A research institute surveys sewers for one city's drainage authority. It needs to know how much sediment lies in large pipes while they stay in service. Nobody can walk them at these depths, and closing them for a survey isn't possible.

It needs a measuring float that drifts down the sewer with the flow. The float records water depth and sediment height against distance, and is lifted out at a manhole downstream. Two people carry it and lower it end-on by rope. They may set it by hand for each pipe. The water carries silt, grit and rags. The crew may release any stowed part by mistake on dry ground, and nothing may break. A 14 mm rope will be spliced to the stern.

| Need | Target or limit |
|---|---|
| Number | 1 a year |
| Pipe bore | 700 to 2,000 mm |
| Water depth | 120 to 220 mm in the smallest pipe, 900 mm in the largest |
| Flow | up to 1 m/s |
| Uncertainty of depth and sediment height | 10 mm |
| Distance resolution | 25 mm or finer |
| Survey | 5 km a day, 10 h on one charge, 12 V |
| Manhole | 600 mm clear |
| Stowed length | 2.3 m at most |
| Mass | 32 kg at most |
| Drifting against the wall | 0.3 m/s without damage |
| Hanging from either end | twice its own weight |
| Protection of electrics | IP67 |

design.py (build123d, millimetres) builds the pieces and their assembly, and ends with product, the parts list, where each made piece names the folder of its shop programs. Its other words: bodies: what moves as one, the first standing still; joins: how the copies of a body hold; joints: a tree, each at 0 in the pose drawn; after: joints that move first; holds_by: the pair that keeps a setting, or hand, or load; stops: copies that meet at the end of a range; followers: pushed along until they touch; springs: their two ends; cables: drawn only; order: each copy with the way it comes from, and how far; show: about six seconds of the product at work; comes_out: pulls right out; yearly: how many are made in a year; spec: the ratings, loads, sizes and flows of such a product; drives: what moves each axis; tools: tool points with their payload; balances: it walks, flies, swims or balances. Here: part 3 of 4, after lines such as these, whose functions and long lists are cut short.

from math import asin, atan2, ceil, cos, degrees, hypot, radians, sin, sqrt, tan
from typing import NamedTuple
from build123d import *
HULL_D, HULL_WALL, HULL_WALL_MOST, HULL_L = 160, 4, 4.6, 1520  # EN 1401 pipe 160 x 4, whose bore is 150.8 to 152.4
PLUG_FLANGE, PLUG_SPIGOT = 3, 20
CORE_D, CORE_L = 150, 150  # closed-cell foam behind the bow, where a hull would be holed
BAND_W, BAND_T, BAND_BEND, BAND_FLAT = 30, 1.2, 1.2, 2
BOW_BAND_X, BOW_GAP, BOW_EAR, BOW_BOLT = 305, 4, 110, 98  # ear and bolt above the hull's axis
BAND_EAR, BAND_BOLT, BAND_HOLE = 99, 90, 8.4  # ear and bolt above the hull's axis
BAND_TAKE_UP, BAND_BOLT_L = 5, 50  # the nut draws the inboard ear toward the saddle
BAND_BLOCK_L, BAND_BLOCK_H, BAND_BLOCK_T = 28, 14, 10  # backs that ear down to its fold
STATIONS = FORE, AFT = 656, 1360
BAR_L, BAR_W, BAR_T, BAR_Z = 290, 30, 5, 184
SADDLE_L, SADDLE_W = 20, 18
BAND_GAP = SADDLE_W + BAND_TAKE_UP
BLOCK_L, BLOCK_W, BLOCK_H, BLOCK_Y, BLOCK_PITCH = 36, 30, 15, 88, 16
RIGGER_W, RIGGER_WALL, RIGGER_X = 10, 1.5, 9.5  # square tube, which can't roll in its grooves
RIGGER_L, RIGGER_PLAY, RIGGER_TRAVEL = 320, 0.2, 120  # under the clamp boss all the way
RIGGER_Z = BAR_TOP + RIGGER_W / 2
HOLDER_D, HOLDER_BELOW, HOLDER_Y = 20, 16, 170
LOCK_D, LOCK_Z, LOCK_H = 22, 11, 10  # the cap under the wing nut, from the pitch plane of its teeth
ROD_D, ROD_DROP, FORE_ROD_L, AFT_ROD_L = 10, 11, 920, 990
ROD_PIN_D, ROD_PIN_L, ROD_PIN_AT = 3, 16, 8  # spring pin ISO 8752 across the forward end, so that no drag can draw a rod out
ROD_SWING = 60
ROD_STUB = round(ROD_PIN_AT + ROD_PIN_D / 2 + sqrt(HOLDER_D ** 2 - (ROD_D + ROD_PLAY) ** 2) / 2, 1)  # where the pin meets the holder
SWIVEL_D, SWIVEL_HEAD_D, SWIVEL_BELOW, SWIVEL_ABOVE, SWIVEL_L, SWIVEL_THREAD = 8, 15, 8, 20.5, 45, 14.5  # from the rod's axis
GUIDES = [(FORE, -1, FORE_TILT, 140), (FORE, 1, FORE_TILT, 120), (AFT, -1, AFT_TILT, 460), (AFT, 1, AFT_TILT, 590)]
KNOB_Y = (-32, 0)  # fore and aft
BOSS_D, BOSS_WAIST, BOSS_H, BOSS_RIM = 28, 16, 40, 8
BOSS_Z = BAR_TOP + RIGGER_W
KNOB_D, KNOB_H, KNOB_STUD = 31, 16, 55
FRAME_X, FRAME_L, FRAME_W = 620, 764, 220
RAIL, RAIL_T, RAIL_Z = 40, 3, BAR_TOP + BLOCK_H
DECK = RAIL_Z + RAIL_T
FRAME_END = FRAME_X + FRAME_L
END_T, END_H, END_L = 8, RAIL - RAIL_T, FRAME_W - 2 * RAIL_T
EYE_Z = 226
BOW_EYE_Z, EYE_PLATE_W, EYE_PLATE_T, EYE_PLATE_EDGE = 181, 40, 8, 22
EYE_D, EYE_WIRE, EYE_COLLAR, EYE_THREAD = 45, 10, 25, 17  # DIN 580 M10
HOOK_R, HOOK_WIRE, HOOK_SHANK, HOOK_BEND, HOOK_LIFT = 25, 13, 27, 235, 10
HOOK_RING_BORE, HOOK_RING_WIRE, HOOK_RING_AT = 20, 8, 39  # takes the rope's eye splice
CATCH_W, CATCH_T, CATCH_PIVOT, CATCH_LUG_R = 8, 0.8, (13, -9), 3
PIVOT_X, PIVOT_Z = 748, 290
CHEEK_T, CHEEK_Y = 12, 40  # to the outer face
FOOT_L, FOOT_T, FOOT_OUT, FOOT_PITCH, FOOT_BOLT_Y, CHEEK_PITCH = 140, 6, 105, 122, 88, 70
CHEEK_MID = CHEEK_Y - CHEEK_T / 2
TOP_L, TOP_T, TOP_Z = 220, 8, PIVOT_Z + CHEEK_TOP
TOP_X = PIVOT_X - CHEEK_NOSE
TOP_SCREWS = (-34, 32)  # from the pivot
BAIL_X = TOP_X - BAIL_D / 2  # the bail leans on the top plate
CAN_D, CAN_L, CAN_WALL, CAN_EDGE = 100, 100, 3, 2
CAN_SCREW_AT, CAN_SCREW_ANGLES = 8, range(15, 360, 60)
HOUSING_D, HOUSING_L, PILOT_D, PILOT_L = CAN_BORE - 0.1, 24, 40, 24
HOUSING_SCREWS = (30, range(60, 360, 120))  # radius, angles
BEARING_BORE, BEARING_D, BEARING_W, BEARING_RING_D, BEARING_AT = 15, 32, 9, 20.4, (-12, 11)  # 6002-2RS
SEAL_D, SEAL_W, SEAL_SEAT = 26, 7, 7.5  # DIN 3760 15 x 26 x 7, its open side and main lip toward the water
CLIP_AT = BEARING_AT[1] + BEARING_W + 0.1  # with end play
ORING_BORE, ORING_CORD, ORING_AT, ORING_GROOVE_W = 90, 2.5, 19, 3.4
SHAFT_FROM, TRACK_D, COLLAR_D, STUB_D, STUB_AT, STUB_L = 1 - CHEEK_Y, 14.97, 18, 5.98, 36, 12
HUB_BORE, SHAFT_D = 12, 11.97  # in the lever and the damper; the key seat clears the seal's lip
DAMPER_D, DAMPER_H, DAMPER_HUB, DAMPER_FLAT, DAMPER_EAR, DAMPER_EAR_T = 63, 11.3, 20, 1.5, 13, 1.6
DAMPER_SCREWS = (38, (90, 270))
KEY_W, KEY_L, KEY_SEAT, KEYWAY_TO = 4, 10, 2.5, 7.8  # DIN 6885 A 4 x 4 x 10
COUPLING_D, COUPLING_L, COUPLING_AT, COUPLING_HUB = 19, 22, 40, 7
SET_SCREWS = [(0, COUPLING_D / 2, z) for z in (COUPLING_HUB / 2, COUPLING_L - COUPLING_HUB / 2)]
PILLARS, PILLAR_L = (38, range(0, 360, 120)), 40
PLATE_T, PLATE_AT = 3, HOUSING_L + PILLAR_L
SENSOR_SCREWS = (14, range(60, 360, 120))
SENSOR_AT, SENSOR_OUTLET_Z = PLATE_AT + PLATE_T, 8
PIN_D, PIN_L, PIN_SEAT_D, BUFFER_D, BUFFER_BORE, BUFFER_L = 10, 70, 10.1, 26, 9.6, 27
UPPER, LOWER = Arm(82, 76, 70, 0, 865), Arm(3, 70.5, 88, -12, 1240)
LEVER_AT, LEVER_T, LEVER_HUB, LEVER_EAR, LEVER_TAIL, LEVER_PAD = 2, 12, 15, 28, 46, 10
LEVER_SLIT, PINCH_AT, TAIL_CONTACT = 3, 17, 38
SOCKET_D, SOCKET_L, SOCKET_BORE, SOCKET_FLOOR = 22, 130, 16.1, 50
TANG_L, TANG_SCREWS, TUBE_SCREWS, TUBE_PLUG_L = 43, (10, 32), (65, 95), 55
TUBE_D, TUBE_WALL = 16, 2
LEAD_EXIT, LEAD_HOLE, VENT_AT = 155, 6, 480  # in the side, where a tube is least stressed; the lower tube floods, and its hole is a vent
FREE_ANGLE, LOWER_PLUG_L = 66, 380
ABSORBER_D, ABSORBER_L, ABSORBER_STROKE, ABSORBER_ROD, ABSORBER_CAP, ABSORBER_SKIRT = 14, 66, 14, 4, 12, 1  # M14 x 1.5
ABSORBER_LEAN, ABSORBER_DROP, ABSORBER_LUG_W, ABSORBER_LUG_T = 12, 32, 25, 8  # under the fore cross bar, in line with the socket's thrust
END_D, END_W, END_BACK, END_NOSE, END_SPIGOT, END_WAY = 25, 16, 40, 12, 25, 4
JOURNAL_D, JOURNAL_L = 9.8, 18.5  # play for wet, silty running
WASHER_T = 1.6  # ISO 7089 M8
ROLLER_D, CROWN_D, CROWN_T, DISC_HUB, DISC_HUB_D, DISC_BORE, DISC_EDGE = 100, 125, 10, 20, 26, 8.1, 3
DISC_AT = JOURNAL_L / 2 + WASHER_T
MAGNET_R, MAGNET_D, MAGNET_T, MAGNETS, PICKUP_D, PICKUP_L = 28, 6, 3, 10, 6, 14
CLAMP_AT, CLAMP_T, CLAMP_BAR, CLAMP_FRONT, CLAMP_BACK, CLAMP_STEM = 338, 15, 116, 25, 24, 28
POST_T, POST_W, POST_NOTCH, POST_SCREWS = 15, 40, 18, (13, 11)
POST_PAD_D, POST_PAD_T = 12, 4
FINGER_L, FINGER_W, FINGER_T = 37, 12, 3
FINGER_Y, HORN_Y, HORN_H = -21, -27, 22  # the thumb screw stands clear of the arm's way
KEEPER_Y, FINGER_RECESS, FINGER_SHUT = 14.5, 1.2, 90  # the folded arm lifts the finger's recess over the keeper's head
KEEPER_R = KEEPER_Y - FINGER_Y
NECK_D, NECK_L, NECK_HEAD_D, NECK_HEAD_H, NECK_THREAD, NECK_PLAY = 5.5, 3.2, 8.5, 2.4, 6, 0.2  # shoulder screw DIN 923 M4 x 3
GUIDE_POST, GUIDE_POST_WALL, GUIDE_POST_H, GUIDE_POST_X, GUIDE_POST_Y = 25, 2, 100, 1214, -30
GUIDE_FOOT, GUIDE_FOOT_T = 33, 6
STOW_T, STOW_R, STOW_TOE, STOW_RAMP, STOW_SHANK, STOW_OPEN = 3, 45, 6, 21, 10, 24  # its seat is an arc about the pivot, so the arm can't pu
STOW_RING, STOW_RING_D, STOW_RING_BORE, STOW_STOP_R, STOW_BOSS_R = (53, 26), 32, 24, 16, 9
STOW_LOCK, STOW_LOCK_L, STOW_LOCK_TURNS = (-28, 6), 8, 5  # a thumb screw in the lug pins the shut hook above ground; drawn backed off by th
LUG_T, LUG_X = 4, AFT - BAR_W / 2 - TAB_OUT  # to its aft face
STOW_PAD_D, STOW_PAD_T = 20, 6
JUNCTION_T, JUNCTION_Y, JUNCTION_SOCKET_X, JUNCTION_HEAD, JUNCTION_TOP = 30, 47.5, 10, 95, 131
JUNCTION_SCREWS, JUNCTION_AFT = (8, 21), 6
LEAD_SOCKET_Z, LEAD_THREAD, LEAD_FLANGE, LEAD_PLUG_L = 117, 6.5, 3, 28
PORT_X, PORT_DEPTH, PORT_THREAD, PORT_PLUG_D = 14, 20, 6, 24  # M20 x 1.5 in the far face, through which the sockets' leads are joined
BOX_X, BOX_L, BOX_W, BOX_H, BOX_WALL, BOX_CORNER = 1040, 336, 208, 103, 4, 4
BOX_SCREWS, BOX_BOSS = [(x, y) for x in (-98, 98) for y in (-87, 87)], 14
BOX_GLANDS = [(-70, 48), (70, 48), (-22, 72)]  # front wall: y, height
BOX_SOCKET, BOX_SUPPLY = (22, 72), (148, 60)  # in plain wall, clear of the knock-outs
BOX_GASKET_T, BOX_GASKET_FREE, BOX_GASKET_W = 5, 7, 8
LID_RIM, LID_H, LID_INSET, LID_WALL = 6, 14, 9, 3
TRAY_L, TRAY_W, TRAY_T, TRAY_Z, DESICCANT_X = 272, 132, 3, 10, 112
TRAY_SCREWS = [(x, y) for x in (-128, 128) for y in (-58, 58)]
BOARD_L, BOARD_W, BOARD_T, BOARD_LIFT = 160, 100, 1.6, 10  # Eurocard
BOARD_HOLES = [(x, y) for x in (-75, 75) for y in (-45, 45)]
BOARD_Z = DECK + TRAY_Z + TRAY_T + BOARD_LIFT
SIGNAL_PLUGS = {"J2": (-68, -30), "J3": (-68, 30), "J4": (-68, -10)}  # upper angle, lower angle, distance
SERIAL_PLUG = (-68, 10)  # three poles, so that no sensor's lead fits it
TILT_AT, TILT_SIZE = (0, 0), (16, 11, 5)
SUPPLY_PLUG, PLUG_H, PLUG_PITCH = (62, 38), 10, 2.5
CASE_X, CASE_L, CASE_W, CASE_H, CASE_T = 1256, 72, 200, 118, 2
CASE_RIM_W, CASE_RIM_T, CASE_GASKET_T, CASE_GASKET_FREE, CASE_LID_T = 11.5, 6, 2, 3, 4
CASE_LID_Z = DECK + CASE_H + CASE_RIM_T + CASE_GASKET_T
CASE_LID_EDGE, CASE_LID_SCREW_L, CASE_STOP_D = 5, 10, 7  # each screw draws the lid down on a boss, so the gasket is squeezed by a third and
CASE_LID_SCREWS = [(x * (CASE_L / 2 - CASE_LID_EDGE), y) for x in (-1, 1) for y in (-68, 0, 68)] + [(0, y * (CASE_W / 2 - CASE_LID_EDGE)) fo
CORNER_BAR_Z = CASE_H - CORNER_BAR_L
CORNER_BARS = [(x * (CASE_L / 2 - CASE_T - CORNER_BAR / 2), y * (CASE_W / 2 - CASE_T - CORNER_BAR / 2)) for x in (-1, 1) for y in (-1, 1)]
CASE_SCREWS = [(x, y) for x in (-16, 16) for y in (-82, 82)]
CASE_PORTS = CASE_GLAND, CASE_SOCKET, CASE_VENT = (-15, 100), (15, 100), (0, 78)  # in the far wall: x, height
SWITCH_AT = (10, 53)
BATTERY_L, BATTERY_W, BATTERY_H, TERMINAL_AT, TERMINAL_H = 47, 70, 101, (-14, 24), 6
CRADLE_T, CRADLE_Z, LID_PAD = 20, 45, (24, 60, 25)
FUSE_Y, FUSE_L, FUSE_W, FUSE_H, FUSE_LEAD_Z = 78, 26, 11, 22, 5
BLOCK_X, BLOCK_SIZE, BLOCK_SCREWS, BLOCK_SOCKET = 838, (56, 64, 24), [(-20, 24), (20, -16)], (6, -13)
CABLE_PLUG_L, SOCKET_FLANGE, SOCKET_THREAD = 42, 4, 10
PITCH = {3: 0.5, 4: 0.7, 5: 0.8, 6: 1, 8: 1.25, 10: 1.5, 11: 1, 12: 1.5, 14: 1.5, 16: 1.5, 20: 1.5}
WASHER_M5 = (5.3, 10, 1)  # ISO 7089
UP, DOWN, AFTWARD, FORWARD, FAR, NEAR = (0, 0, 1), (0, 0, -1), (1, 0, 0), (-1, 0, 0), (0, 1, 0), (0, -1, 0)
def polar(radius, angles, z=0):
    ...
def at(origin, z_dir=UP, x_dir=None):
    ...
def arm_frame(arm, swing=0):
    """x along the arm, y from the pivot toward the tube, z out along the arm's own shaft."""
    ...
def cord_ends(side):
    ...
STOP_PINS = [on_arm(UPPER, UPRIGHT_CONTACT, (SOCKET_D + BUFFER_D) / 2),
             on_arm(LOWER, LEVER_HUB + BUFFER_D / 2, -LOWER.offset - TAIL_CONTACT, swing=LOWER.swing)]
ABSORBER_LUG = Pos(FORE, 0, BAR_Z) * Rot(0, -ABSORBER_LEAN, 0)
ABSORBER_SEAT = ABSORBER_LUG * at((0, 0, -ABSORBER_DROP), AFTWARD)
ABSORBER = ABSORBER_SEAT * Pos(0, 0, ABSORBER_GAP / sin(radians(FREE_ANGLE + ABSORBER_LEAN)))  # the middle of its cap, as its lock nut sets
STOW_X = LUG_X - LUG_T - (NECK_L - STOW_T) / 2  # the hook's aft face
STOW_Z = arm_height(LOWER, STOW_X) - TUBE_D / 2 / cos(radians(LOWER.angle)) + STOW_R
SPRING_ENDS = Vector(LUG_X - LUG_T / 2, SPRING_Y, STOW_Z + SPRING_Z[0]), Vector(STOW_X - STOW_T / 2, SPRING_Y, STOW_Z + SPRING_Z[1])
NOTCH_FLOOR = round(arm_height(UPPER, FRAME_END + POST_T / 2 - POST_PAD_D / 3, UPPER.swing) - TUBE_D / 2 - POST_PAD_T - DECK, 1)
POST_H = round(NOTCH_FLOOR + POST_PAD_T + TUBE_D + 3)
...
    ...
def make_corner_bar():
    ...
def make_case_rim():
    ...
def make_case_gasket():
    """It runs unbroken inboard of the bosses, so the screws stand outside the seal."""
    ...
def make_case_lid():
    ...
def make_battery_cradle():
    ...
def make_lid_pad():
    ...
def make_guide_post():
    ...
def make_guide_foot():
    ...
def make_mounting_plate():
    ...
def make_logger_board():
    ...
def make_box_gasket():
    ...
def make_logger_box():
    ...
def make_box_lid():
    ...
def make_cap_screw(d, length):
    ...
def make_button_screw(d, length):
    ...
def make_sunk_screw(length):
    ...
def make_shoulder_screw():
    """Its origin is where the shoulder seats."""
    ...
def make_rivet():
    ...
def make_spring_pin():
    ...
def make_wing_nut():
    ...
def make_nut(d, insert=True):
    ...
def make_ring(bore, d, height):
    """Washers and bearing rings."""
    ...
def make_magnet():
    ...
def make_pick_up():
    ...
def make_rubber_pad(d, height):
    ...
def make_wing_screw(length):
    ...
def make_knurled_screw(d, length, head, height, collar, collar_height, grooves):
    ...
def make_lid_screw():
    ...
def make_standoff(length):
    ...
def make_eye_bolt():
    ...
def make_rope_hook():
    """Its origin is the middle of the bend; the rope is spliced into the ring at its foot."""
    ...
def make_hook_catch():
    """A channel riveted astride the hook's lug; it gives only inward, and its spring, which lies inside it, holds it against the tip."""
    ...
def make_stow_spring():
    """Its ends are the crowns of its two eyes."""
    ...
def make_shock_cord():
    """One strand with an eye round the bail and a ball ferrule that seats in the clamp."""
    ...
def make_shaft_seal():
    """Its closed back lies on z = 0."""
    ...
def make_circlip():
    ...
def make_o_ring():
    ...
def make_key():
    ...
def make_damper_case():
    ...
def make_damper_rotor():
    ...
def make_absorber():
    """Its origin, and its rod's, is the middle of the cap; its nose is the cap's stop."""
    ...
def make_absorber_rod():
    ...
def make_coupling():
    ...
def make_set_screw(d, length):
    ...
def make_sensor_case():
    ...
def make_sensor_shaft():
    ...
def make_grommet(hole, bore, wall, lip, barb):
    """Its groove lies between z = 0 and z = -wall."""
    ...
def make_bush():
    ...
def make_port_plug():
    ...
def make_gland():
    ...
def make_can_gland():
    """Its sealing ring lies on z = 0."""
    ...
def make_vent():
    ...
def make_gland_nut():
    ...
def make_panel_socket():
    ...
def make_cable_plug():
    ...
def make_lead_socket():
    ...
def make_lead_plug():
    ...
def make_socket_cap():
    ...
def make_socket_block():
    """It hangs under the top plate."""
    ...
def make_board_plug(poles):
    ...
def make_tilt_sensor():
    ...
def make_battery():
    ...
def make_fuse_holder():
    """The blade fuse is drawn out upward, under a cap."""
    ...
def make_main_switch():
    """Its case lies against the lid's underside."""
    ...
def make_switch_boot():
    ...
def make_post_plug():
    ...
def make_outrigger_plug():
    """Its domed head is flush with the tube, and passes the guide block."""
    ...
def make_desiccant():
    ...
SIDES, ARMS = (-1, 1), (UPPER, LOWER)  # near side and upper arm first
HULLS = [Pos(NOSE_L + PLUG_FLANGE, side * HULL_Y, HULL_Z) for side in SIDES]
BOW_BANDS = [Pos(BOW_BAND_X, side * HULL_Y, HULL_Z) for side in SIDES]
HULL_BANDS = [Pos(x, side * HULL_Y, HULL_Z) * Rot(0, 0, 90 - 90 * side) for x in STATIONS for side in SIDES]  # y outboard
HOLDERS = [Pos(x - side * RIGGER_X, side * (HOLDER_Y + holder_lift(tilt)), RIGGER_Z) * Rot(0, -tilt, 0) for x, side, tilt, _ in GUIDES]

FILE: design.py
RIGGERS = [at((x - side * RIGGER_X, side * HOLDER_Y, RIGGER_Z), (0, -side, 0), UP) for x, side, _, _ in GUIDES]
RODS = [p * at((-ahead, 0, -ROD_DROP), AFTWARD, DOWN) for p, (*_, ahead) in zip(HOLDERS, GUIDES)]
UNITS = [at((PIVOT_X, side * CHEEK_Y, PIVOT_Z), (0, side, 0), AFTWARD) for side in SIDES]
SHAFTS = [arm_frame(arm) * Pos(0, 0, CHEEK_Y) for arm in ARMS]
LEVERS = [arm_frame(arm) * Pos(0, 0, LEVER_AT) for arm in ARMS]
SOCKETS = [arm_frame(arm) * at((arm.root, arm.offset, 0), AFTWARD, UP) for arm in ARMS]
WHEELS = [arm_frame(arm) * Pos(arm.length, arm.offset, 0) for arm in ARMS]
FACES = (Rot(0, 0, 0), Rot(180, 0, 0))  # the two sides of a wheel
CLAMP = SOCKETS[0] * at((0, 0, CLAMP_AT), UP, FAR)
BOX, CASE, CASE_LID = Pos(BOX_X, 0, DECK), Pos(CASE_X, 0, DECK), Pos(CASE_X, 0, CASE_LID_Z)
BOARD = Pos(BOX_X, 0, BOARD_Z)
BOX_FRONT = BOX_X - BOX_L / 2
CASE_OUTLET, CHARGE_SOCKET, VENT = (at((CASE_X + x, CASE_W / 2, DECK + z), FAR) for x, z in CASE_PORTS)
GLANDS = [at((BOX_FRONT, y, DECK + z), FORWARD) for y, z in BOX_GLANDS] + [at((BOX_X + BOX_SUPPLY[0], BOX_W / 2, DECK + BOX_SUPPLY[1]), FAR), CASE_OUTLET]
GUIDE_POST_AT = Pos(GUIDE_POST_X, GUIDE_POST_Y, CASE_LID_Z + CASE_LID_T)
FUSE = CASE * Pos(0, FUSE_Y, CRADLE_Z + CRADLE_T)
DATA_SOCKET = at((BOX_FRONT, BOX_SOCKET[0], DECK + BOX_SOCKET[1]), FORWARD)
POST_SOCKET = at((FRAME_X - JUNCTION_SOCKET_X, JUNCTION_Y, DECK + JUNCTION_HEAD), DOWN)
LEAD_SOCKET = at((FRAME_X + JUNCTION_AFT, JUNCTION_Y, DECK + LEAD_SOCKET_Z), AFTWARD)
HEAD_SOCKET = at((BLOCK_X + BLOCK_SOCKET[0], -BLOCK_SIZE[1] / 2, TOP_Z + BLOCK_SOCKET[1]), NEAR, AFTWARD)
LATCH = (FRAME_END + POST_T / 2, FINGER_Y, DECK + POST_H)
SPRING_WAY = SPRING_ENDS[1] - SPRING_ENDS[0]
AFT_EYE_X = FRAME_END + POST_T + EYE_D / 2
HOOK = Pos(AFT_EYE_X + (EYE_D - EYE_WIRE) / 2, 0, EYE_Z) * Rot(0, -HOOK_LIFT, 0) * Pos(HOOK_R - (HOOK_WIRE + EYE_WIRE) / 2 - 0.6, 0, 0)
HOOK_RING = Pos((HOOK * Pos(HOOK_R, 0, -HOOK_RING_AT)).position)
# the top plate's slot keeps the first ring in its place; the other two fill their pin
BUFFERS = [at((x, y, z), FAR) for (x, _, z), ys in zip(STOP_PINS, ([0], [BUFFER_L / 2, -BUFFER_L / 2])) for y in ys]

if __name__ == "__main__":
    hull_tube, stern_plug, bulkhead, foam_core, nose = make_hull_tube(), make_stern_plug(), make_bulkhead(), make_foam_core(), make_nose()
    bow_band, hull_band, liner, cross_bar, saddle = make_bow_band(), make_hull_band(), make_band_liner(), make_cross_bar(), make_saddle()
    guide_block, outrigger, holder, fore_rod, aft_rod = make_guide_block(), make_outrigger(), make_rod_holder(), make_fore_rod(), make_aft_rod()
    boss, swivel, head_foot, housing, shaft = make_clamp_boss(), make_rod_swivel(), make_head_foot(), make_bearing_housing(), make_pivot_shaft()
    can, sensor_plate, buffer_ring, arm_socket, arm_end = make_sensor_can(), make_sensor_plate(), make_buffer_ring(), make_arm_socket(), make_arm_end()
    axle, roller_disc, crown_disc, case_side = make_wheel_axle(), make_roller_disc(), make_crown_disc(), make_case_side()
    inner_ring, outer_ring = make_ring(BEARING_BORE, BEARING_RING_D, BEARING_W), make_ring(BEARING_RING_D + 0.6, BEARING_D, BEARING_W)
    seal, circlip, o_ring, key, coupling = make_shaft_seal(), make_circlip(), make_o_ring(), make_key(), make_coupling()
    sensor_case, sensor_shaft, stop_pin, bush = make_sensor_case(), make_sensor_shaft(), round_bar(PIN_D, PIN_L), make_bush()
    can_gland, can_gland_nut, gland, gland_nut = make_can_gland(), make_nut(12, False), make_gland(), make_gland_nut()
    panel_socket, cable_plug, signal_plug, battery = make_panel_socket(), make_cable_plug(), make_board_plug(4), make_battery()
    eye_bolt, cord, magnet, lid_screw = make_eye_bolt(), make_shock_cord(), make_magnet(), make_lid_screw()
    knob, wing_nut, shoulder_screw, rivet = make_knurled_screw(5, KNOB_STUD, KNOB_D, KNOB_H, 20, 3, 12), make_wing_nut(), make_shoulder_screw(), make_rivet()
    pillar, board_standoff = make_standoff(PILLAR_L), make_standoff(BOARD_LIFT)
    m3x8, m4x8, m5x16, m5x20, m5x25, m6x16, m6x20 = (make_cap_screw(*size) for size in ((3, 8), (4, 8), (5, 16), (5, 20), (5, 25), (6, 16), (6, 20)))
    b3x6, b3x10, b4x10, b4x16, b5x14, b5x16, b5x20 = (make_button_screw(*size) for size in ((3, 6), (3, 10), (4, 10), (4, 16), (5, 14), (5, 16), (5, 20)))
    sunk_screw, band_bolt, lock_m5, lock_m6, lock_m8 = make_sunk_screw(20), make_cap_screw(8, BAND_BOLT_L), make_nut(5), make_nut(6), make_nut(8)
    bonded_seal, washer_m5, washer_m8, set_screw = make_ring(5.7, 10, 1), make_ring(*WASHER_M5), make_ring(8.4, 16, WASHER_T), make_set_screw(3, 6)
    band_block, corner_bar, socket_cap = make_band_block(), make_corner_bar(), make_socket_cap()
    rod_lock, rod_pin, rigger_plug, pick_up = make_rod_lock(), make_spring_pin(), make_outrigger_plug(), make_pick_up()

    assembly = Compound(children=[
        *[p * hull_tube for p in HULLS],  # Hull tube

        *[p * at((HULL_L, 0, 0), FORWARD) * stern_plug for p in HULLS],  # Stern plug
        *[p * at((0, 0, 0), AFTWARD) * bulkhead for p in HULLS],  # Bulkhead
        *[p * Pos(PLUG_SPIGOT, 0, 0) * foam_core for p in HULLS],  # Foam core
        *[p * Pos(-PLUG_FLANGE, 0, 0) * turn * nose for p, turn in zip(HULLS, FACES)],  # Nose
        *[p * liner for p in BOW_BANDS + HULL_BANDS],  # Band liner
        *[p * bow_band for p in BOW_BANDS],  # Bow band
        *[p * at((0, BOW_GAP / 2 + BAND_T, BOW_BOLT), FAR) * m6x16 for p in BOW_BANDS],  # Bow bolt
        *[p * at((0, -BOW_GAP / 2 - BAND_T, BOW_BOLT), NEAR) * lock_m6 for p in BOW_BANDS],  # Bow nut
        *[p * hull_band for p in HULL_BANDS],  # Hull band
        *[p * at((0, BAND_GAP / 2 + BAND_T, BAND_BOLT), FAR, AFTWARD) * band_bolt for p in HULL_BANDS],  # Band bolt
        *[p * at((0, -BAND_GAP / 2 - BAND_T, BAND_BOLT), NEAR, AFTWARD) * band_block for p in HULL_BANDS],  # Band block
        *[p * at((0, -BAND_GAP / 2 - BAND_T - BAND_BLOCK_T, BAND_BOLT), NEAR, AFTWARD) * lock_m8 for p in HULL_BANDS],  # Band nut
        *[p * at((-SADDLE_L / 2, 0, 0), AFTWARD, FAR) * saddle for p in HULL_BANDS],  # Saddle
        *[Pos(x, 0, BAR_Z) * cross_bar for x in STATIONS],  # Cross bar
        ABSORBER_LUG * make_absorber_lug(),  # Absorber lug-1
        ABSORBER * make_absorber(),  # Absorber-1
        ABSORBER * make_absorber_rod(),  # Absorber rod-1
        ABSORBER_SEAT * at((0, 0, -ABSORBER_LUG_T / 2), DOWN) * make_nut(ABSORBER_D, False),  # Absorber nut-1
        at((LUG_X - LUG_T, 0, STOW_Z), AFTWARD, FAR) * make_stow_lug(),  # Stow lug-1
        Pos(AFT, 0, BAR_Z) * make_rubber_pad(STOW_PAD_D, STOW_PAD_T),  # Stow pad-1
        at((STOW_X - STOW_T, 0, STOW_Z), AFTWARD, FAR) * make_stow_hook(),  # Stow hook-1
        *[at((LUG_X - LUG_T, y, STOW_Z), FORWARD) * shoulder_screw for y in (0, STOW_STOP_R)],  # Stow screw
        at(SPRING_ENDS[0], SPRING_WAY, Vector(FAR).cross(SPRING_WAY)) * make_stow_spring(),  # Stow spring-1
        at((LUG_X + STOW_LOCK_TURNS * PITCH[5], STOW_LOCK[0], STOW_Z + STOW_LOCK[1]), AFTWARD) * make_knurled_screw(5, STOW_LOCK_L, 20, 11.5, 10, 7.5, 16),  # Stow lock-1
        *[Pos(x, side * BLOCK_Y, RAIL_Z) * Rot(180, 0, 0) * guide_block for x in STATIONS for side in SIDES],  # Guide block
        *[Pos(x, y, DECK) * washer_m5 for x in STATIONS for y in BLOCK_BOLT_Y],  # Frame washer
        *[Pos(x, y, DECK + WASHER_M5[2]) * m5x25 for x in STATIONS for y in BLOCK_BOLT_Y],  # Frame screw
        *[p * outrigger for p in RIGGERS],  # Outrigger
        *[p * Pos(0, 0, RIGGER_FROM + RIGGER_L) * rigger_plug for p in RIGGERS],  # Outrigger plug
        *[p * at(b.at, FAR) * b3x10 for p in RIGGERS for b in RIGGER_BORES],  # Outrigger stop
        *[p * Rot(0, 0, side * ROD_SWING / 2) * holder for p, (_, side, _, _) in zip(HOLDERS, GUIDES)],  # Rod holder
        *[p * Pos(0, 0, -ROD_DROP) * swivel for p in HOLDERS],  # Rod swivel
        *[p * Pos(0, 0, LOCK_Z) * rod_lock for p in HOLDERS],  # Rod lock
        *[p * at((0, 0, LOCK_Z + LOCK_H), UP, FAR) * wing_nut for p in HOLDERS],  # Rod nut
        *[p * fore_rod for p in RODS[:2]],  # Fore rod
        *[p * aft_rod for p in RODS[2:]],  # Aft rod
        *[p * at((0, 0, ROD_PIN_AT), FAR, UP) * rod_pin for p in RODS],  # Rod pin
        *[Pos(x, y, BOSS_Z) * boss for x, y in zip(STATIONS, KNOB_Y)],  # Clamp boss
        *[Pos(x, y, BOSS_Z + BOSS_H) * knob for x, y in zip(STATIONS, KNOB_Y)],  # Clamp knob

        Pos(FRAME_X, -FRAME_W / 2, RAIL_Z) * make_near_rail(),  # Near rail-1
        Pos(FRAME_END, FRAME_W / 2, RAIL_Z) * Rot(0, 0, 180) * make_far_rail(),  # Far rail-1
        Pos(FRAME_X, 0, DECK) * make_fore_end_bar(),  # Fore end bar-1
        Pos(FRAME_END - END_T, 0, DECK) * make_aft_end_bar(),  # Aft end bar-1
        Pos(BAIL_X, 0, DECK) * make_cord_bail(),  # Cord bail-1
        at((FRAME_X - EYE_PLATE_T, 0, DECK), AFTWARD, FAR) * make_eye_plate(),  # Eye plate-1
        *[at((FRAME_X + END_T, y, DECK + z), AFTWARD) * b5x16 for y, z in POST_BOLTS],  # Eye plate screw
        at((FRAME_X - EYE_PLATE_T, 0, BOW_EYE_Z), FORWARD, FAR) * eye_bolt,  # Eye bolt-1
        at((FRAME_END + POST_T, 0, EYE_Z), AFTWARD, FAR) * eye_bolt,  # Eye bolt-2
        at((FRAME_X, 0, BOW_EYE_Z), AFTWARD) * make_nut(10, False),  # Eye nut-1
        HOOK * make_rope_hook(),  # Rope hook-1
        HOOK * make_hook_catch(),  # Hook catch-1
        HOOK * at((CATCH_PIVOT[0], -CATCH_W / 2, CATCH_PIVOT[1]), NEAR) * rivet,  # Catch rivet-1
        at((FRAME_X, JUNCTION_Y + JUNCTION_T / 2, DECK), NEAR, AFTWARD) * make_junction_post(),  # Junction post-1
        *[at((FRAME_X + END_T, JUNCTION_Y, DECK + z), AFTWARD) * m5x20 for z in JUNCTION_SCREWS],  # Junction screw
        at((FRAME_X - PORT_X, JUNCTION_Y + JUNCTION_T / 2, DECK + LEAD_SOCKET_Z), FAR) * make_port_plug(),  # Port plug-1
        at((FRAME_END, 0, DECK), AFTWARD, FAR) * make_latch_post(),  # Latch post-1
        *[at((FRAME_END - END_T, y, DECK + z), FORWARD) * b5x20 for y, z in POST_BOLTS],  # Post screw
        at((LATCH[0], 0, DECK + NOTCH_FLOOR), DOWN) * make_rubber_pad(POST_PAD_D, POST_PAD_T),  # Post pad-1
        Pos(*LATCH) * make_latch_finger(),  # Latch finger-1
        Pos(*LATCH) * Pos(0, KEEPER_R, 0) * shoulder_screw,  # Latch keeper-1
        Pos(*LATCH) * Pos(0, 0, FINGER_T) * make_knurled_screw(5, 12, 20, 11.5, 10, 7.5, 16),  # Latch screw-1

        *[Pos(PIVOT_X, 0, DECK) * Rot(0, 0, 90 - 90 * side) * head_foot for side in SIDES],  # Head foot
        *[Pos(x, side * FOOT_BOLT_Y, DECK + FOOT_T) * m6x20 for side in SIDES for x in FOOT_X],  # Foot bolt
        *[at((x, side * FOOT_BOLT_Y, RAIL_Z), DOWN) * lock_m6 for side in SIDES for x in FOOT_X],  # Foot nut
        *[at((x, side * CHEEK_MID, DECK), DOWN) * m6x20 for side in SIDES for x in CHEEK_X],  # Cheek screw
        UNITS[0] * make_near_cheek(),  # Near cheek-1
        UNITS[1] * make_far_cheek(),  # Far cheek-1
        Pos(TOP_X, 0, TOP_Z) * make_top_plate(),  # Top plate-1
        *[Pos(PIVOT_X + x, side * CHEEK_MID, TOP_Z + TOP_T) * b5x20 for side in SIDES for x in TOP_SCREWS],  # Top screw
        *[at((x, -PIN_L / 2, z), FAR) * stop_pin for x, _, z in STOP_PINS],  # Stop pin
        *[p * buffer_ring for p in BUFFERS],  # Buffer ring
        *[p * housing for p in UNITS],  # Bearing housing
        *[p * at(q, DOWN) * b5x20 for p in UNITS for q in polar(*HOUSING_SCREWS, -CHEEK_T)],  # Housing screw
        *[p * at((0, 0, SEAL_SEAT - PILOT_L), DOWN) * seal for p in UNITS],  # Shaft seal
        *[p * Pos(0, 0, z) * outer_ring for p in UNITS for z in BEARING_AT],  # Bearing outer ring
        *[p * Pos(0, 0, z) * inner_ring for p in SHAFTS for z in BEARING_AT],  # Bearing inner ring
        *[p * Pos(0, 0, CLIP_AT) * circlip for p in UNITS],  # Circlip
        *[p * Pos(0, 0, ORING_AT) * o_ring for p in UNITS],  # Can O-ring
        *[p * shaft for p in SHAFTS],  # Pivot shaft
        *[p * at((HUB_BORE / 2 - KEY_SEAT, 0, KEY_AT), AFTWARD, UP) * key for p in SHAFTS],  # Shaft key
        UNITS[0] * Pos(0, 0, HOUSING_L) * make_damper_case(),  # Upper damper-1
        SHAFTS[0] * Pos(0, 0, HOUSING_L) * make_damper_rotor(),  # Upper damper rotor-1
        *[UNITS[0] * Pos(*q) * m4x8 for q in polar(*DAMPER_SCREWS, HOUSING_L + DAMPER_EAR_T)],  # Damper screw
        *[p * Pos(0, 0, COUPLING_AT) * coupling for p in SHAFTS],  # Coupling
        *[p * at((0, d / 2 + 6, COUPLING_AT + z), FAR) * set_screw for p in SHAFTS for d, (_, _, z) in zip((STUB_D, 6), SET_SCREWS)],  # Coupling screw
        *[p * Pos(*q) * pillar for p in UNITS for q in polar(*PILLARS, HOUSING_L)],  # Pillar
        *[p * Pos(0, 0, PLATE_AT) * sensor_plate for p in UNITS],  # Sensor plate
        *[p * Pos(*q) * m3x8 for p in UNITS for q in polar(*PILLARS, SENSOR_AT)],  # Plate screw
        *[p * Pos(0, 0, SENSOR_AT) * sensor_case for p in UNITS],  # Angle sensor
        *[p * Pos(0, 0, SENSOR_AT) * sensor_shaft for p in SHAFTS],  # Angle sensor shaft
        *[p * at(q, DOWN) * m3x8 for p in UNITS for q in polar(*SENSOR_SCREWS, PLATE_AT)],  # Sensor screw
        *[p * can for p in UNITS],  # Sensor can
        *[p * at(q, -Vector(way)) * b4x10 for p in UNITS for q, way in radial(CAN_D, CAN_SCREW_ANGLES, CAN_SCREW_AT)],  # Can screw
        *[p * at(CAN_RING_FACE, AFTWARD, UP) * can_gland for p in UNITS],  # Can gland
        *[p * at(CAN_NUT_FACE, FORWARD, UP) * can_gland_nut for p in UNITS],  # Can gland nut
        Pos(BLOCK_X, 0, TOP_Z) * make_socket_block(),  # Socket block-1
        HEAD_SOCKET * panel_socket,  # Block socket-1
        *[Pos(BLOCK_X + x, y, TOP_Z + TOP_T) * b4x16 for x, y in BLOCK_SCREWS],  # Block screw

        LEVERS[0] * make_upper_lever(),  # Upper lever-1
        LEVERS[1] * make_lower_lever(),  # Lower lever-1
        *[p * at((-LEVER_HUB, -PINCH_AT, LEVER_T / 2), FORWARD) * m5x25 for p in LEVERS],  # Pinch screw
        *[p * arm_socket for p in SOCKETS],  # Arm socket
        *[p * at((LEVER_AT + LEVER_T, 0, z), AFTWARD) * sunk_screw for p in SOCKETS for z in TANG_SCREWS],  # Tang screw
        *[SOCKETS[0] * at((0, -SOCKET_D / 2, z), NEAR) * m5x16 for z in TUBE_SCREWS],  # Upper tube screw
        *[SOCKETS[1] * at((0, -SOCKET_D / 2, z), NEAR) * b5x16 for z in TUBE_SCREWS],  # Lower tube screw
        SOCKETS[0] * Pos(0, 0, SOCKET_FLOOR) * make_tube_plug(),  # Tube plug-1
        SOCKETS[1] * Pos(0, 0, SOCKET_FLOOR) * make_lower_plug(),  # Lower plug-1
        SOCKETS[0] * Pos(0, 0, SOCKET_FLOOR) * make_upper_arm(),  # Upper arm-1
        SOCKETS[1] * Pos(0, 0, SOCKET_FLOOR) * make_lower_arm(),  # Lower arm-1
        SOCKETS[0] * at((0.4 - TUBE_D / 2, 0, LEAD_EXIT), FORWARD) * make_grommet(LEAD_HOLE, 3.5, TUBE_WALL, 1.5, 0.8),  # Arm grommet-1
        *[p * at((0, 0, 0), AFTWARD, UP) * arm_end for p in WHEELS],  # Arm end
        *[p * face * Pos(0, 0, END_W / 2) * bush for p in WHEELS for face in FACES],  # Wheel bush
        *[WHEELS[0] * Pos(-PICKUP_AT, side * PICKUP_Y, 0) * pick_up for side in SIDES],  # Distance pick-up
        *[p * axle for p in WHEELS],  # Wheel axle
        WHEELS[0] * Pos(0, 0, JOURNAL_L / 2) * make_magnet_cover(),  # Magnet cover-1
        *[p * Pos(0, 0, JOURNAL_L / 2) * washer_m8 for p in (WHEELS[0] * FACES[1], WHEELS[1], WHEELS[1] * FACES[1])],  # Side washer
        *[WHEELS[0] * face * Pos(0, 0, DISC_AT) * crown_disc for face in FACES],  # Crown disc
        *[WHEELS[1] * face * Pos(0, 0, DISC_AT) * roller_disc for face in FACES],  # Roller disc
        *[p * face * Pos(0, 0, DISC_AT + DISC_HUB) * washer_m8 for p in WHEELS for face in FACES],  # Axle washer
        *[p * face * Pos(0, 0, DISC_AT + DISC_HUB + WASHER_T) * lock_m8 for p in WHEELS for face in FACES],  # Axle nut
        *[WHEELS[0] * Pos(x, y, DISC_AT) * magnet for x, y, _ in MAGNET_PLACES],  # Magnet
        CLAMP * make_cord_clamp(),  # Cord clamp-1
        CLAMP * at((TUBE_D / 2 + 20, 0, CLAMP_T / 2), AFTWARD, (0, 1, 1)) * make_wing_screw(20),  # Clamp screw-1
        *[at(a, b - a, (b - a).cross(Vector(FAR))) * cord for a, b in map(cord_ends, SIDES)],  # Shock cord

        BOX * make_logger_box(),  # Logger box-1
        *[at((BOX_X + x, y, RAIL_Z), DOWN) * b5x14 for x, y in BOX_SCREWS],  # Box screw
        BOX * Pos(0, 0, BOX_H) * make_box_gasket(),  # Box gasket-1
        BOX * Pos(0, 0, BOX_H + BOX_GASKET_T) * make_box_lid(),  # Box lid-1
        *[BOX * Pos(x, y, BOX_H + BOX_GASKET_T + LID_H) * lid_screw for x, y in BOX_SCREWS],  # Lid screw
        BOX * Pos(0, 0, TRAY_Z) * make_mounting_plate(),  # Mounting plate-1
        *[BOX * Pos(x, y, TRAY_Z + TRAY_T) * m4x8 for x, y in TRAY_SCREWS],  # Mounting screw
        *[BOX * Pos(x, y, TRAY_Z + TRAY_T) * board_standoff for x, y in BOARD_HOLES],  # Board standoff
        BOARD * make_logger_board(),  # Logger board-1
        *[BOARD * Pos(x, y, BOARD_T) * b3x6 for x, y in BOARD_HOLES],  # Board screw
        *[BOARD * Pos(x, y, BOARD_T) * signal_plug for x, y in SIGNAL_PLUGS.values()],  # Signal connector
        BOARD * Pos(*SERIAL_PLUG, BOARD_T) * make_board_plug(3),  # Serial connector-1
        BOARD * Pos(*SUPPLY_PLUG, BOARD_T) * make_board_plug(2),  # Supply connector-1
        BOARD * Pos(*TILT_AT, BOARD_T) * make_tilt_sensor(),  # Tilt sensor-1
        BOX * Pos(DESICCANT_X, 0, TRAY_Z + TRAY_T) * make_desiccant(),  # Desiccant bag-1
        *[p * gland for p in GLANDS],  # Cable gland
        *[p * at((0, 0, -wall), DOWN) * gland_nut for p, wall in zip(GLANDS + [DATA_SOCKET, VENT, CHARGE_SOCKET], [BOX_WALL] * 4 + [CASE_T, BOX_WALL, CASE_T, CASE_T])],  # Gland nut
        *[p * panel_socket for p in (DATA_SOCKET, POST_SOCKET)],  # Panel socket
        CHARGE_SOCKET * panel_socket,  # Charge socket-1
        *[p * Pos(0, 0, SOCKET_FLANGE) * socket_cap for p in (DATA_SOCKET, CHARGE_SOCKET)],  # Socket cap
        HEAD_SOCKET * Pos(0, 0, SOCKET_FLANGE) * cable_plug,  # Cable plug-1
        POST_SOCKET * Pos(0, 0, SOCKET_FLANGE) * cable_plug,  # Grey cable plug-1
        LEAD_SOCKET * make_lead_socket(),  # Lead socket-1
        LEAD_SOCKET * Pos(0, 0, LEAD_FLANGE) * make_lead_plug(),  # Lead plug-1

        CASE * make_case_tray(),  # Case tray-1
        *[CASE * Pos(x, y, CORNER_BAR_Z) * corner_bar for x, y in CORNER_BARS],  # Corner bar
        *[CASE * at(p, (0, p[1], 0)) * rivet for p in CASE_RIVETS],  # Case rivet
        *[CASE * at((x, 0, 0), AFTWARD, FAR) * case_side for x in (-CASE_L / 2, CASE_L / 2 - CASE_T)],  # Case side
        CASE * Pos(0, 0, CASE_H) * make_case_rim(),  # Case rim-1
        *[CASE * Pos(x, y, CASE_T) * bonded_seal for x, y in CASE_SCREWS],  # Sealing washer
        *[CASE * Pos(x, y, CASE_T + 1) * b5x14 for x, y in CASE_SCREWS],  # Case screw
        *[at((CASE_X + x, y, RAIL_Z), DOWN) * lock_m5 for x, y in CASE_SCREWS],  # Case nut
        CASE * Pos(0, 0, CRADLE_Z) * make_battery_cradle(),  # Battery cradle-1
        *[CASE * Pos(0, side * BATTERY_W / 2, CASE_T) * battery for side in SIDES],  # Battery
        FUSE * make_fuse_holder(),  # Battery fuse-1
        VENT * make_vent(),  # Case vent-1
        CASE_LID * Pos(0, 0, -(CASE_GASKET_T + CASE_GASKET_FREE) / 2) * make_case_gasket(),  # Case gasket-1
        CASE_LID * make_case_lid(),  # Case lid-1
        CASE_LID * Pos(6, 0, -LID_PAD[2]) * make_lid_pad(),  # Lid pad-1
        *[CASE_LID * Pos(x, y, CASE_LID_T) * b4x10 for x, y in CASE_LID_SCREWS],  # Case lid screw
        CASE_LID * Pos(*SWITCH_AT) * make_main_switch(),  # Main switch-1
        CASE_LID * Pos(*SWITCH_AT, CASE_LID_T) * make_switch_boot(),  # Switch boot-1
        GUIDE_POST_AT * make_guide_foot(),  # Guide foot-1
        GUIDE_POST_AT * at((0, 0, -CASE_LID_T), DOWN) * make_cap_screw(6, CASE_LID_T + GUIDE_FOOT_T),  # Guide post screw-1
        GUIDE_POST_AT * Pos(0, 0, GUIDE_FOOT_T) * make_guide_post(),  # Guide post-1
        GUIDE_POST_AT * Pos(0, 0, GUIDE_FOOT_T + GUIDE_POST_H) * make_post_plug(),  # Post plug-1
    ])


# ================================================================ product
def copies(piece, *numbers):
    return [f"{piece}-{n}" for n in numbers]


def share(piece, each, k):
    """The k-th lot of so many copies."""
    return copies(piece, *range(each * (k - 1) + 1, each * k + 1))


def made(name, material, finish, **more):
    return {name: {"folder": name.lower().replace(" ", "_"), "material": material, "finish": finish, **more}}


def bought(names, what, finish="stainless steel", **more):
    return {name: {"bought": what, "finish": finish, **more} for name in names.split(", ")}


def thread(male, d, start, end, pitch=None):
    return {"male": male, "d": d, "pitch": pitch or PITCH[d], "from": list(start), "to": list(end)}


def male(d, length, pitch=None):
    return thread(True, d, (0, 0, 0), (0, 0, -length), pitch)


def female(d, start, way, length, pitch=None):
    return thread(False, d, start, tuple(Vector(start) + Vector(way) * length), pitch)


def put(pieces, way=None, travel=40, **more):
    step = {"put": [pieces] if isinstance(pieces, str) else pieces, **more}
    return step | ({"from": [round(v, 5) for v in way], "travel": travel} if way else {})


def group(name, *steps):
    return {"group": name, "steps": list(steps)}


def toward(place, way):
    """A direction of a piece, in the product's frame."""
    return tuple((place * Pos(*way)).position - place.position)


def spot(place, x=0, y=0, z=0):
    return tuple((place * Pos(x, y, z)).position)


def run(body, *points):
    """Points of a cable; one that is given as (point, way) keeps that way, the others follow their neighbours."""
    places = [Vector(p[0] if len(p) == 2 else p) for p in points]
    ways = [Vector(p[1]) if len(p) == 2 else sum(((b - a).normalized() for a, b in zip(places[max(k - 1, 0):k + 1], places[max(k - 1, 0) + 1:k + 2])), Vector()) for k, p in enumerate(points)]
    return [[body, [round(v, 2) for v in p], [round(v, 3) for v in way.normalized()]] for p, way in zip(places, ways)]


def cable(d, finish, *runs):
    return {"d": d, "finish": finish, "through": [point for part in runs for point in part]}


def into(gland):
    """Through a gland from outside."""
    way = toward(gland, DOWN)
    return (spot(gland, z=24), way), (spot(gland, z=-9), way)


def board_plug(x, y):
    return (BOX_X + x, y, BOARD_Z + BOARD_T + PLUG_H), DOWN


def terminal(battery, pole):
    return CASE_X + TERMINAL_AT[0], battery * BATTERY_W / 2 + pole * TERMINAL_AT[1], DECK + CASE_T + BATTERY_H + TERMINAL_H / 2


def switch_lug(side):
    return CASE_X + SWITCH_AT[0] + side * 4.7, SWITCH_AT[1], CASE_LID_Z - 13


ALU, ALU_SHEET, ALU_SECTION, STAINLESS, ACETAL = "aluminium 6061-T6", "aluminium 5052-H32", "aluminium 6063-T6", "stainless steel 304", "acetal (POM)"
RED, STEEL, BARE = "#e8381c paint", "stainless steel", "aluminium"
ROPE_COIL = [(1395, 740, 7), (1490, 870, 7), (1745, 1090, 7), (1850, 1260, 7), (1890, 1225, 7), (1740, 1020, 7), (1555, 925, 7), (1325, 875, 7), (1135, 845, 7), (1010, 850, 7),
             (975, 905, 7), (1025, 1025, 7), (1110, 1095, 7), (1290, 1050, 7), (1430, 1100, 7), (1565, 1215, 7), (1685, 1355, 7), (1760, 1380, 7), (1730, 1255, 7), (1590, 1030, 21),
             (1420, 930, 21), (1245, 870, 21), (1120, 850, 21), (1100, 925, 21), (1165, 1020, 21), (1350, 970, 21), (1505, 980, 35), (1620, 1075, 35), (1735, 1235, 21), (1790, 1240, 21),
             (1690, 1095, 21), (1495, 910, 35), (1300, 895, 35), (1170, 895, 35), (1085, 970, 35), (1025, 965, 21), (1040, 910, 7), (1095, 895, 7)]
CORD_KNOT = [(-13, -2, 0), (-17, -7, -8), (-11, -13, -12), (-3, -12, -8), (-8, -6, -16), (-13, -5, -22), (-10, -6, -32)]  # from the near eye
ROPE_EYE = [(-2, 24, 52), (-5, 20, 20), (0, 8, 1), (2, -7, -1), (14, -13, -1), (26, -4, 1), (24, 15, 9), (10, 25, 30), (-1, 24, 54)]  # from the hook's ring
SPLICE = [(1481, 24, 246), (1472, 24, 275), (1463, 24, 304)]
ARM_WAYS = [toward(arm_frame(arm), AFTWARD) for arm in ARMS]

DOWN_THE_ARM = toward(arm_frame(UPPER), FORWARD)
PLUGS = ("Tube plug-1", "Lower plug-1")
SIDE_WASHERS = ["Magnet cover-1", *copies("Side washer", 1, 2, 3)]
# round the sensor, long enough for the can to be drawn off
CORE_LOOP = [(-16, 8, 57), (-21, 18, 55), (-30, 20, 62), (-29, 22, 76), (-9, 31, 88), (17, 32, 90), (36, 19, 86), (42, 6, 80)]
ROD_TRAVELS = [round(ahead - ROD_STUB, 1) for *_, ahead in GUIDES]
LOCK_LIFT, NUT_OFF = PITCH[SWIVEL_D], 360 * ceil((SWIVEL_L - ROD_DROP - LOCK_Z - LOCK_H) / PITCH[SWIVEL_D])
FINGER_BACK = round(FINGER_SHUT - 360 + degrees(asin((FINGER_W + NECK_D) / 2 / KEEPER_R)), 1)
UPPER_DAMPER = "rotary viscous disc damper 63 x 11.3, both ways, 5 N m at 20 rpm, bore 12 with a flat"
SHOCK_ABSORBER = "self-compensating hydraulic shock absorber M14 x 1.5, stroke 14, 30 J, for 70 to 200 kg, with return spring and domed cap, black stainless"
SOCKET_BLOCK = "potted sensor junction box with one M12 socket and a moulded lead, IP68"
SOCKET_THREADS = [male(16, SOCKET_THREAD), female(12, (0, 0, SOCKET_FLANGE), DOWN, 9, 1)]


def wheel_copies(k):
    return [f"Wheel axle-{k}", *SIDE_WASHERS[2 * k - 2:2 * k], *share("Axle washer", 2, k), *share("Axle nut", 2, k), *copies(("Crown disc", "Roller disc")[k - 1], 1, 2)]


def arm_copies(k):
    name = ("Upper", "Lower")[k - 1]
    return [f"{name} lever-1", f"{name} arm-1", PLUGS[k - 1],
            *(f"{piece}-{k}" for piece in ("Pivot shaft", "Shaft key", "Coupling", "Angle sensor shaft", "Pinch screw", "Arm socket", "Arm end")),
            *(c for piece in ("Bearing inner ring", "Coupling screw", "Tang screw", "Wheel bush") for c in share(piece, 2, k))]


def rod_copy(k):
    return f"Fore rod-{k}" if k < 3 else f"Aft rod-{k - 2}"


def hull_steps(k):
    return [group(f"hull {k}", put(f"Hull tube-{k}"), put(f"Stern plug-{k}", AFTWARD), put(f"Foam core-{k}", FORWARD, CORE_L + 60), put(f"Bulkhead-{k}", FORWARD, 60),
                  put(f"Band liner-{k + 2}", FORWARD, 480), put(f"Hull band-{k}", FORWARD, 480), put(f"Band liner-{k + 4}", AFTWARD, 460), put(f"Hull band-{k + 2}", AFTWARD, 460),
                  put(f"Band liner-{k}", FORWARD, 100), group(f"bow {k}", put(f"Nose-{k}"), put(f"Bow band-{k}", AFTWARD, 60)), put(f"@bow {k}", FORWARD, 120),
                  put(f"Bow bolt-{k}", FAR), put(f"Bow nut-{k}", NEAR))]


def unit_steps(k):
    """A sensor unit, built on its cheek, with its lever and socket."""
    unit, socket, arm = UNITS[k - 1], SOCKETS[k - 1], arm_frame(ARMS[k - 1])
    out, inward, name = toward(unit, UP), toward(unit, DOWN), ("Upper", "Lower")[k - 1]
    inner, outer = share("Bearing inner ring", 2, k), share("Bearing outer ring", 2, k)
    damper = [put(["Upper damper-1", "Upper damper rotor-1"], out, 30), put(copies("Damper screw", 1, 2), out, 30)] if k == 1 else []
    return [group(f"shaft {k}", put(f"Pivot shaft-{k}"), put([inner[0], outer[0]], inward, 50), put([inner[1], outer[1]], out, 45)),
            group(f"sensor {k}", put([f"Angle sensor-{k}", f"Angle sensor shaft-{k}"]), put(f"Sensor plate-{k}", inward, 30), put(share("Sensor screw", 3, k), inward, 20)),
            group(f"can {k}", put(f"Sensor can-{k}"), put(f"Can gland-{k}", path=[[20, 0, 0], [round(CAN_L * v) for v in inward]]), put(f"Can gland nut-{k}", FORWARD, 15)),
            group(f"lever {k}", put(f"{name} lever-1"), put(f"Arm socket-{k}", inward), put(share("Tang screw", 2, k), out)),
            group(f"unit {k}", put(f"Bearing housing-{k}"), put(f"Shaft seal-{k}", inward, 20), put(f"@shaft {k}", out, 80), put(f"Circlip-{k}", out, 35),
                  put(f"Can O-ring-{k}", out, 35), *damper, put(f"Coupling-{k}", out, 30), put(share("Pillar", 3, k), out, 20), put(f"@sensor {k}", out, 30),
                  put(share("Plate screw", 3, k), out, 30), put(share("Coupling screw", 2, k), toward(arm, FAR), 50), put(("Near cheek-1", "Far cheek-1")[k - 1], inward, 60), put(share("Housing screw", 3, k), inward, 40),
                  put(f"@can {k}", out, CAN_L), *[put(c, tuple(-v for v in toward(unit, way)), 20) for c, (_, way) in zip(share("Can screw", 6, k), radial(CAN_D, CAN_SCREW_ANGLES, 0))],
                  put(f"Shaft key-{k}", toward(arm, AFTWARD), 15), put(f"@lever {k}", inward, 40), put(f"Pinch screw-{k}", toward(arm, FORWARD), 30),
                  put(f"Head foot-{k}", DOWN, 20), put(share("Cheek screw", 2, k), DOWN, 30))]


def arm_steps(k):
    """An arm tube with its end and wheel, ready for its socket."""
    out, inward, along = toward(WHEELS[k - 1], UP), toward(WHEELS[k - 1], DOWN), ARM_WAYS[k - 1]
    discs = copies(("Crown disc", "Roller disc")[k - 1], 1, 2)
    upper = k == 1
    return [*([group("magnet disc", put(discs[0]), put(share("Magnet", MAGNETS, 1), inward, 15))] if upper else []),
            group(f"arm {k}", put(f"Arm end-{k}"), put(f"Wheel bush-{2 * k - 1}", out, 20), put(f"Wheel bush-{2 * k}", inward, 20),
                  *([put(copies("Distance pick-up", 1, 2), out, 25)] if upper else []), put(("Upper arm-1", "Lower arm-1")[k - 1], tuple(-v for v in along), 40),
                  put(PLUGS[k - 1], tuple(-v for v in along), (TUBE_PLUG_L, LOWER_PLUG_L)[k - 1] + 10), put(f"Wheel axle-{k}", out, 70),
                  *[put(c, way, 50) for n, disc, way in ((2 * k - 1, "@magnet disc" if upper else discs[0], out), (2 * k, discs[1], inward))
                    for c in (SIDE_WASHERS[n - 1], disc, f"Axle washer-{n}", f"Axle nut-{n}")],
                  *([put("Cord clamp-1", tuple(-v for v in along), CLAMP_AT), put("Clamp screw-1", toward(CLAMP, AFTWARD), 30), put("Arm grommet-1", FAR, 15)] if upper else []))]


def guide_steps(k):
    place, (station, side, *_) = HOLDERS[k - 1], GUIDES[k - 1]
    way_out = [[-side * 12, 0, 0]] if station == FORE else [[-side * 15, 0, 0], [0, -side * 2 * HOLDER_Y, 0]]
    return [group(f"guide {k}", put(f"Outrigger-{k}"), put(f"Rod holder-{k}", (0, side, 0), 20), put(f"Outrigger plug-{k}", (0, -side, 0), 20), put(f"Rod swivel-{k}", toward(place, DOWN), 60),
                  put(rod_copy(k), toward(RODS[k - 1], DOWN), AFT_ROD_L), put(f"Rod pin-{k}", (0, side, 0), 20),
                  put(f"Rod lock-{k}", toward(place, UP), 30), put(f"Rod nut-{k}", toward(place, UP), 20)),
            put(f"@guide {k}", (0, side, 0), RIGGER_L + 40), *[put(stop, path=way_out) for stop in share("Outrigger stop", 2, k)]]


def guide_joints(k):
    """The outrigger slides out, and the rod, once it is drawn aft and its lock is lifted, swings toward the pipe's wall."""
    place, (station, side, *_), rod = HOLDERS[k - 1], GUIDES[k - 1], rod_copy(k)
    clear = {"after": {f"guide {k}": RIGGER_TRAVEL}} if station == AFT else {}  # drawn in, an aft nut lies under the fore rod
    return [{"name": f"guide {k}", "type": "slide", "on": "frame", "moves": f"guide {k}", "at": spot(place), "axis": [0, side, 0], "range": [0, RIGGER_TRAVEL],
             "holds_by": [f"Clamp boss-{(k + 1) // 2}", f"Outrigger-{k}"]},
            {"name": f"swivel {k}", "type": "hinge", "on": f"guide {k}", "moves": f"swivel {k}", "at": spot(place), "axis": toward(place, (0, 0, side)), "range": [0, ROD_SWING],
             "after": {f"guide {k}": RIGGER_TRAVEL, f"rod {k}": ROD_TRAVELS[k - 1], f"nut {k}": 360, f"lock {k}": LOCK_LIFT}, "holds_by": [f"Rod lock-{k}", f"Rod holder-{k}"]},
            {"name": f"nut {k}", "type": "screw", "on": f"swivel {k}", "moves": f"nut {k}", "at": spot(place), "axis": toward(place, UP), "pitch": PITCH[SWIVEL_D], "range": [0, NUT_OFF],
             "comes_out": True, **clear},
            {"name": f"lock {k}", "type": "slide", "on": f"swivel {k}", "moves": f"lock {k}", "at": spot(place, z=LOCK_Z), "axis": toward(place, UP), "range": [0, LOCK_LIFT],
             "after": {f"nut {k}": 360}, "holds_by": [f"Rod nut-{k}", f"Rod lock-{k}"]},
            {"name": f"rod {k}", "type": "slide", "on": f"swivel {k}", "moves": f"rod {k}", "at": spot(place, z=-ROD_DROP), "axis": toward(place, AFTWARD), "range": [0, ROD_TRAVELS[k - 1]],
             "comes_out": True, "holds_by": [f"Rod swivel-{k}", rod]}]  # it comes out only forward, against the drag


def guide_stops(k):
    inner, outer = share("Outrigger stop", 2, k)
    return [{"joint": f"guide {k}", "at": 0, "between": [inner, f"Guide block-{k - GUIDES[k - 1][1]}"]}, {"joint": f"guide {k}", "at": RIGGER_TRAVEL, "between": [outer, f"Guide block-{k}"]},
            *[{"joint": f"swivel {k}", "at": end, "between": [rod_copy(k), f"Rod holder-{k}"]} for end in (0, ROD_SWING)],
            {"joint": f"lock {k}", "at": 0, "between": [f"Rod lock-{k}", f"Rod holder-{k}"]}, {"joint": f"lock {k}", "at": LOCK_LIFT, "between": [f"Rod lock-{k}", f"Rod nut-{k}"]},
            {"joint": f"rod {k}", "at": ROD_TRAVELS[k - 1], "between": [f"Rod pin-{k}", f"Rod holder-{k}"]}]


def guides_out(part):
    return {name: part * travel for k, rod in enumerate(ROD_TRAVELS, 1) for name, travel in ((f"guide {k}", RIGGER_TRAVEL), (f"rod {k}", rod))}


def locks_lifted(part):
    return {name: part * travel for k in range(1, 5) for name, travel in ((f"nut {k}", 360), (f"lock {k}", LOCK_LIFT))}


def rods_swung(angle):
    return {f"swivel {k}": angle for k in range(1, 5)}


product = {
    "name": "Sewer sediment measuring float",
    "yearly": 1,  # a research prototype
    "pieces": {
        **made("Hull tube", "PVC", "#ee8024 plastic"), **made("Stern plug", "PVC", "#e04a1e plastic"), **made("Bulkhead", "PVC", "dark grey plastic"),
        **made("Foam core", "foam", "white foam"),  # closed-cell polyethylene
        **made("Nose", "PA12", RED),
        **made("Bow band", STAINLESS, RED), **made("Hull band", STAINLESS, STEEL), **made("Band liner", "rubber EPDM", "black rubber"),
        **made("Cross bar", STAINLESS, STEEL), **made("Saddle", STAINLESS, STEEL), **made("Stow lug", STAINLESS, STEEL), **made("Stow hook", STAINLESS, STEEL),
        **made("Absorber lug", STAINLESS, STEEL), **made("Guide block", ALU, BARE), **made("Band block", ALU, BARE),
        # outriggers and pivot shafts are of bright-drawn 304, which yields at 380 MPa
        **made("Outrigger", STAINLESS, STEEL), **made("Rod holder", STAINLESS, STEEL), **made("Rod swivel", STAINLESS, STEEL), **made("Rod lock", STAINLESS, STEEL), **made("Clamp boss", ALU, BARE),
        **made("Fore rod", ALU, RED), **made("Aft rod", ALU, RED),
        **made("Near rail", ALU_SECTION, BARE), **made("Far rail", ALU_SECTION, BARE), **made("Fore end bar", ALU, BARE), **made("Aft end bar", ALU, BARE), **made("Eye plate", ALU, BARE),
        **made("Cord bail", "aluminium 6061-T4", BARE), **made("Junction post", "PVC", "#8a8d96 plastic"), **made("Latch post", ALU, RED), **made("Latch finger", STAINLESS, STEEL),
        **made("Head foot", ALU, RED), **made("Near cheek", ALU, RED), **made("Far cheek", ALU, RED), **made("Top plate", ALU, RED),
        **made("Bearing housing", ALU, BARE), **made("Pivot shaft", STAINLESS, STEEL), **made("Sensor can", ALU, RED), **made("Sensor plate", ALU_SHEET, BARE),
        **made("Buffer ring", "rubber EPDM", "black rubber"), **made("Upper lever", ALU, RED), **made("Lower lever", ALU, RED), **made("Arm socket", ALU, BARE),
        **made("Upper arm", ALU, "#74767a anodised aluminium"), **made("Lower arm", ALU, BARE), **made("Tube plug", ALU, BARE), **made("Lower plug", ALU, BARE),
        **made("Magnet cover", ALU_SHEET, BARE), **made("Arm end", ALU, RED),
        **made("Wheel axle", STAINLESS, STEEL), **made("Roller disc", ALU, RED), **made("Crown disc", ACETAL, "#e8381c plastic"), **made("Cord clamp", ALU, RED),
        **made("Case tray", ALU_SHEET, RED), **made("Case side", ALU_SHEET, RED), **made("Case rim", ALU_SHEET, RED), **made("Case lid", ALU_SHEET, RED), **made("Corner bar", ALU_SECTION, RED),
        # the gasket is closed-cell EPDM sponge
        **made("Case gasket", "foam", "black rubber"), **made("Battery cradle", "foam", "dark grey foam"), **made("Lid pad", "foam", "dark grey foam"),
        **made("Guide post", ALU_SECTION, RED), **made("Guide foot", ALU_SHEET, RED),
        **made("Mounting plate", ALU_SHEET, BARE), **made("Logger board", "FR4", "green"),

        # fasteners are A4 stainless unless they are brass; screws that have no lock nut go in with medium thread lock
        **bought("Bow bolt", "ISO4762 M6x16"), **bought("Foot bolt, Cheek screw", "ISO4762 M6x20"), **bought("Frame screw, Pinch screw", "ISO4762 M5x25"),
        **bought("Junction screw", "ISO4762 M5x20"), **bought("Upper tube screw", "ISO4762 M5x16", "brass"), **bought("Plate screw, Sensor screw", "ISO4762 M3x8"),
        **bought("Outrigger stop", "ISO7380 M3x10"), **bought("Guide post screw", "ISO4762 M6x10", "brass"), **bought("Frame washer", "ISO7089 M5"),
        **bought("Mounting screw, Damper screw", "ISO4762 M4x8"), **bought("Post screw, Top screw, Housing screw", "ISO7380 M5x20"), **bought("Box screw, Case screw", "ISO7380 M5x14"),
        **bought("Can screw", "ISO7380 M4x10"), **bought("Block screw", "ISO7380 M4x16"), **bought("Lower tube screw, Eye plate screw", "ISO7380 M5x16"), **bought("Board screw", "ISO7380 M3x6"),
        **bought("Tang screw", "ISO10642 M6x20"), **bought("Bow nut, Foot nut", "ISO7040 M6"), **bought("Case nut", "ISO7040 M5"), **bought("Axle nut, Band nut", "ISO7040 M8"),
        **bought("Rod nut", "DIN315 M8", "brass"), **bought("Eye nut", "ISO4032 M10"), **bought("Side washer, Axle washer", "ISO7089 M8"),
        **bought("Stop pin", "ISO2338 10x70"), **bought("Bearing inner ring, Bearing outer ring", "BEARING 6002"), **bought("Can O-ring", "ORING 90x2.5", "black rubber"),
        **bought("Coupling screw", "ISO4026 M3x6"), **bought("Catch rivet", "RIVET 3x8"), **bought("Case rivet", "RIVET 3x8", BARE),
        **bought("Band bolt", "socket head cap screw M8 x 50, threaded to the head, stainless", material=STAINLESS, grams=23, threads=[male(8, BAND_BOLT_L)]),
        **bought("Case lid screw", "sealing screw M4 x 10, button head with an O-ring under it, stainless", material=STAINLESS, grams=1.4, threads=[male(4, CASE_LID_SCREW_L)]),
        **bought("Stow screw, Latch keeper", "slotted shoulder screw DIN 923 M4 x 3, stainless", material=STAINLESS, grams=2.1, threads=[male(4, NECK_THREAD)]),
        **bought("Stow spring", "tension spring with closed eyes, wire 1, outside 10, 16 coils, free length 33, 0.75 N per mm", material="stainless spring steel 301", grams=3.2),
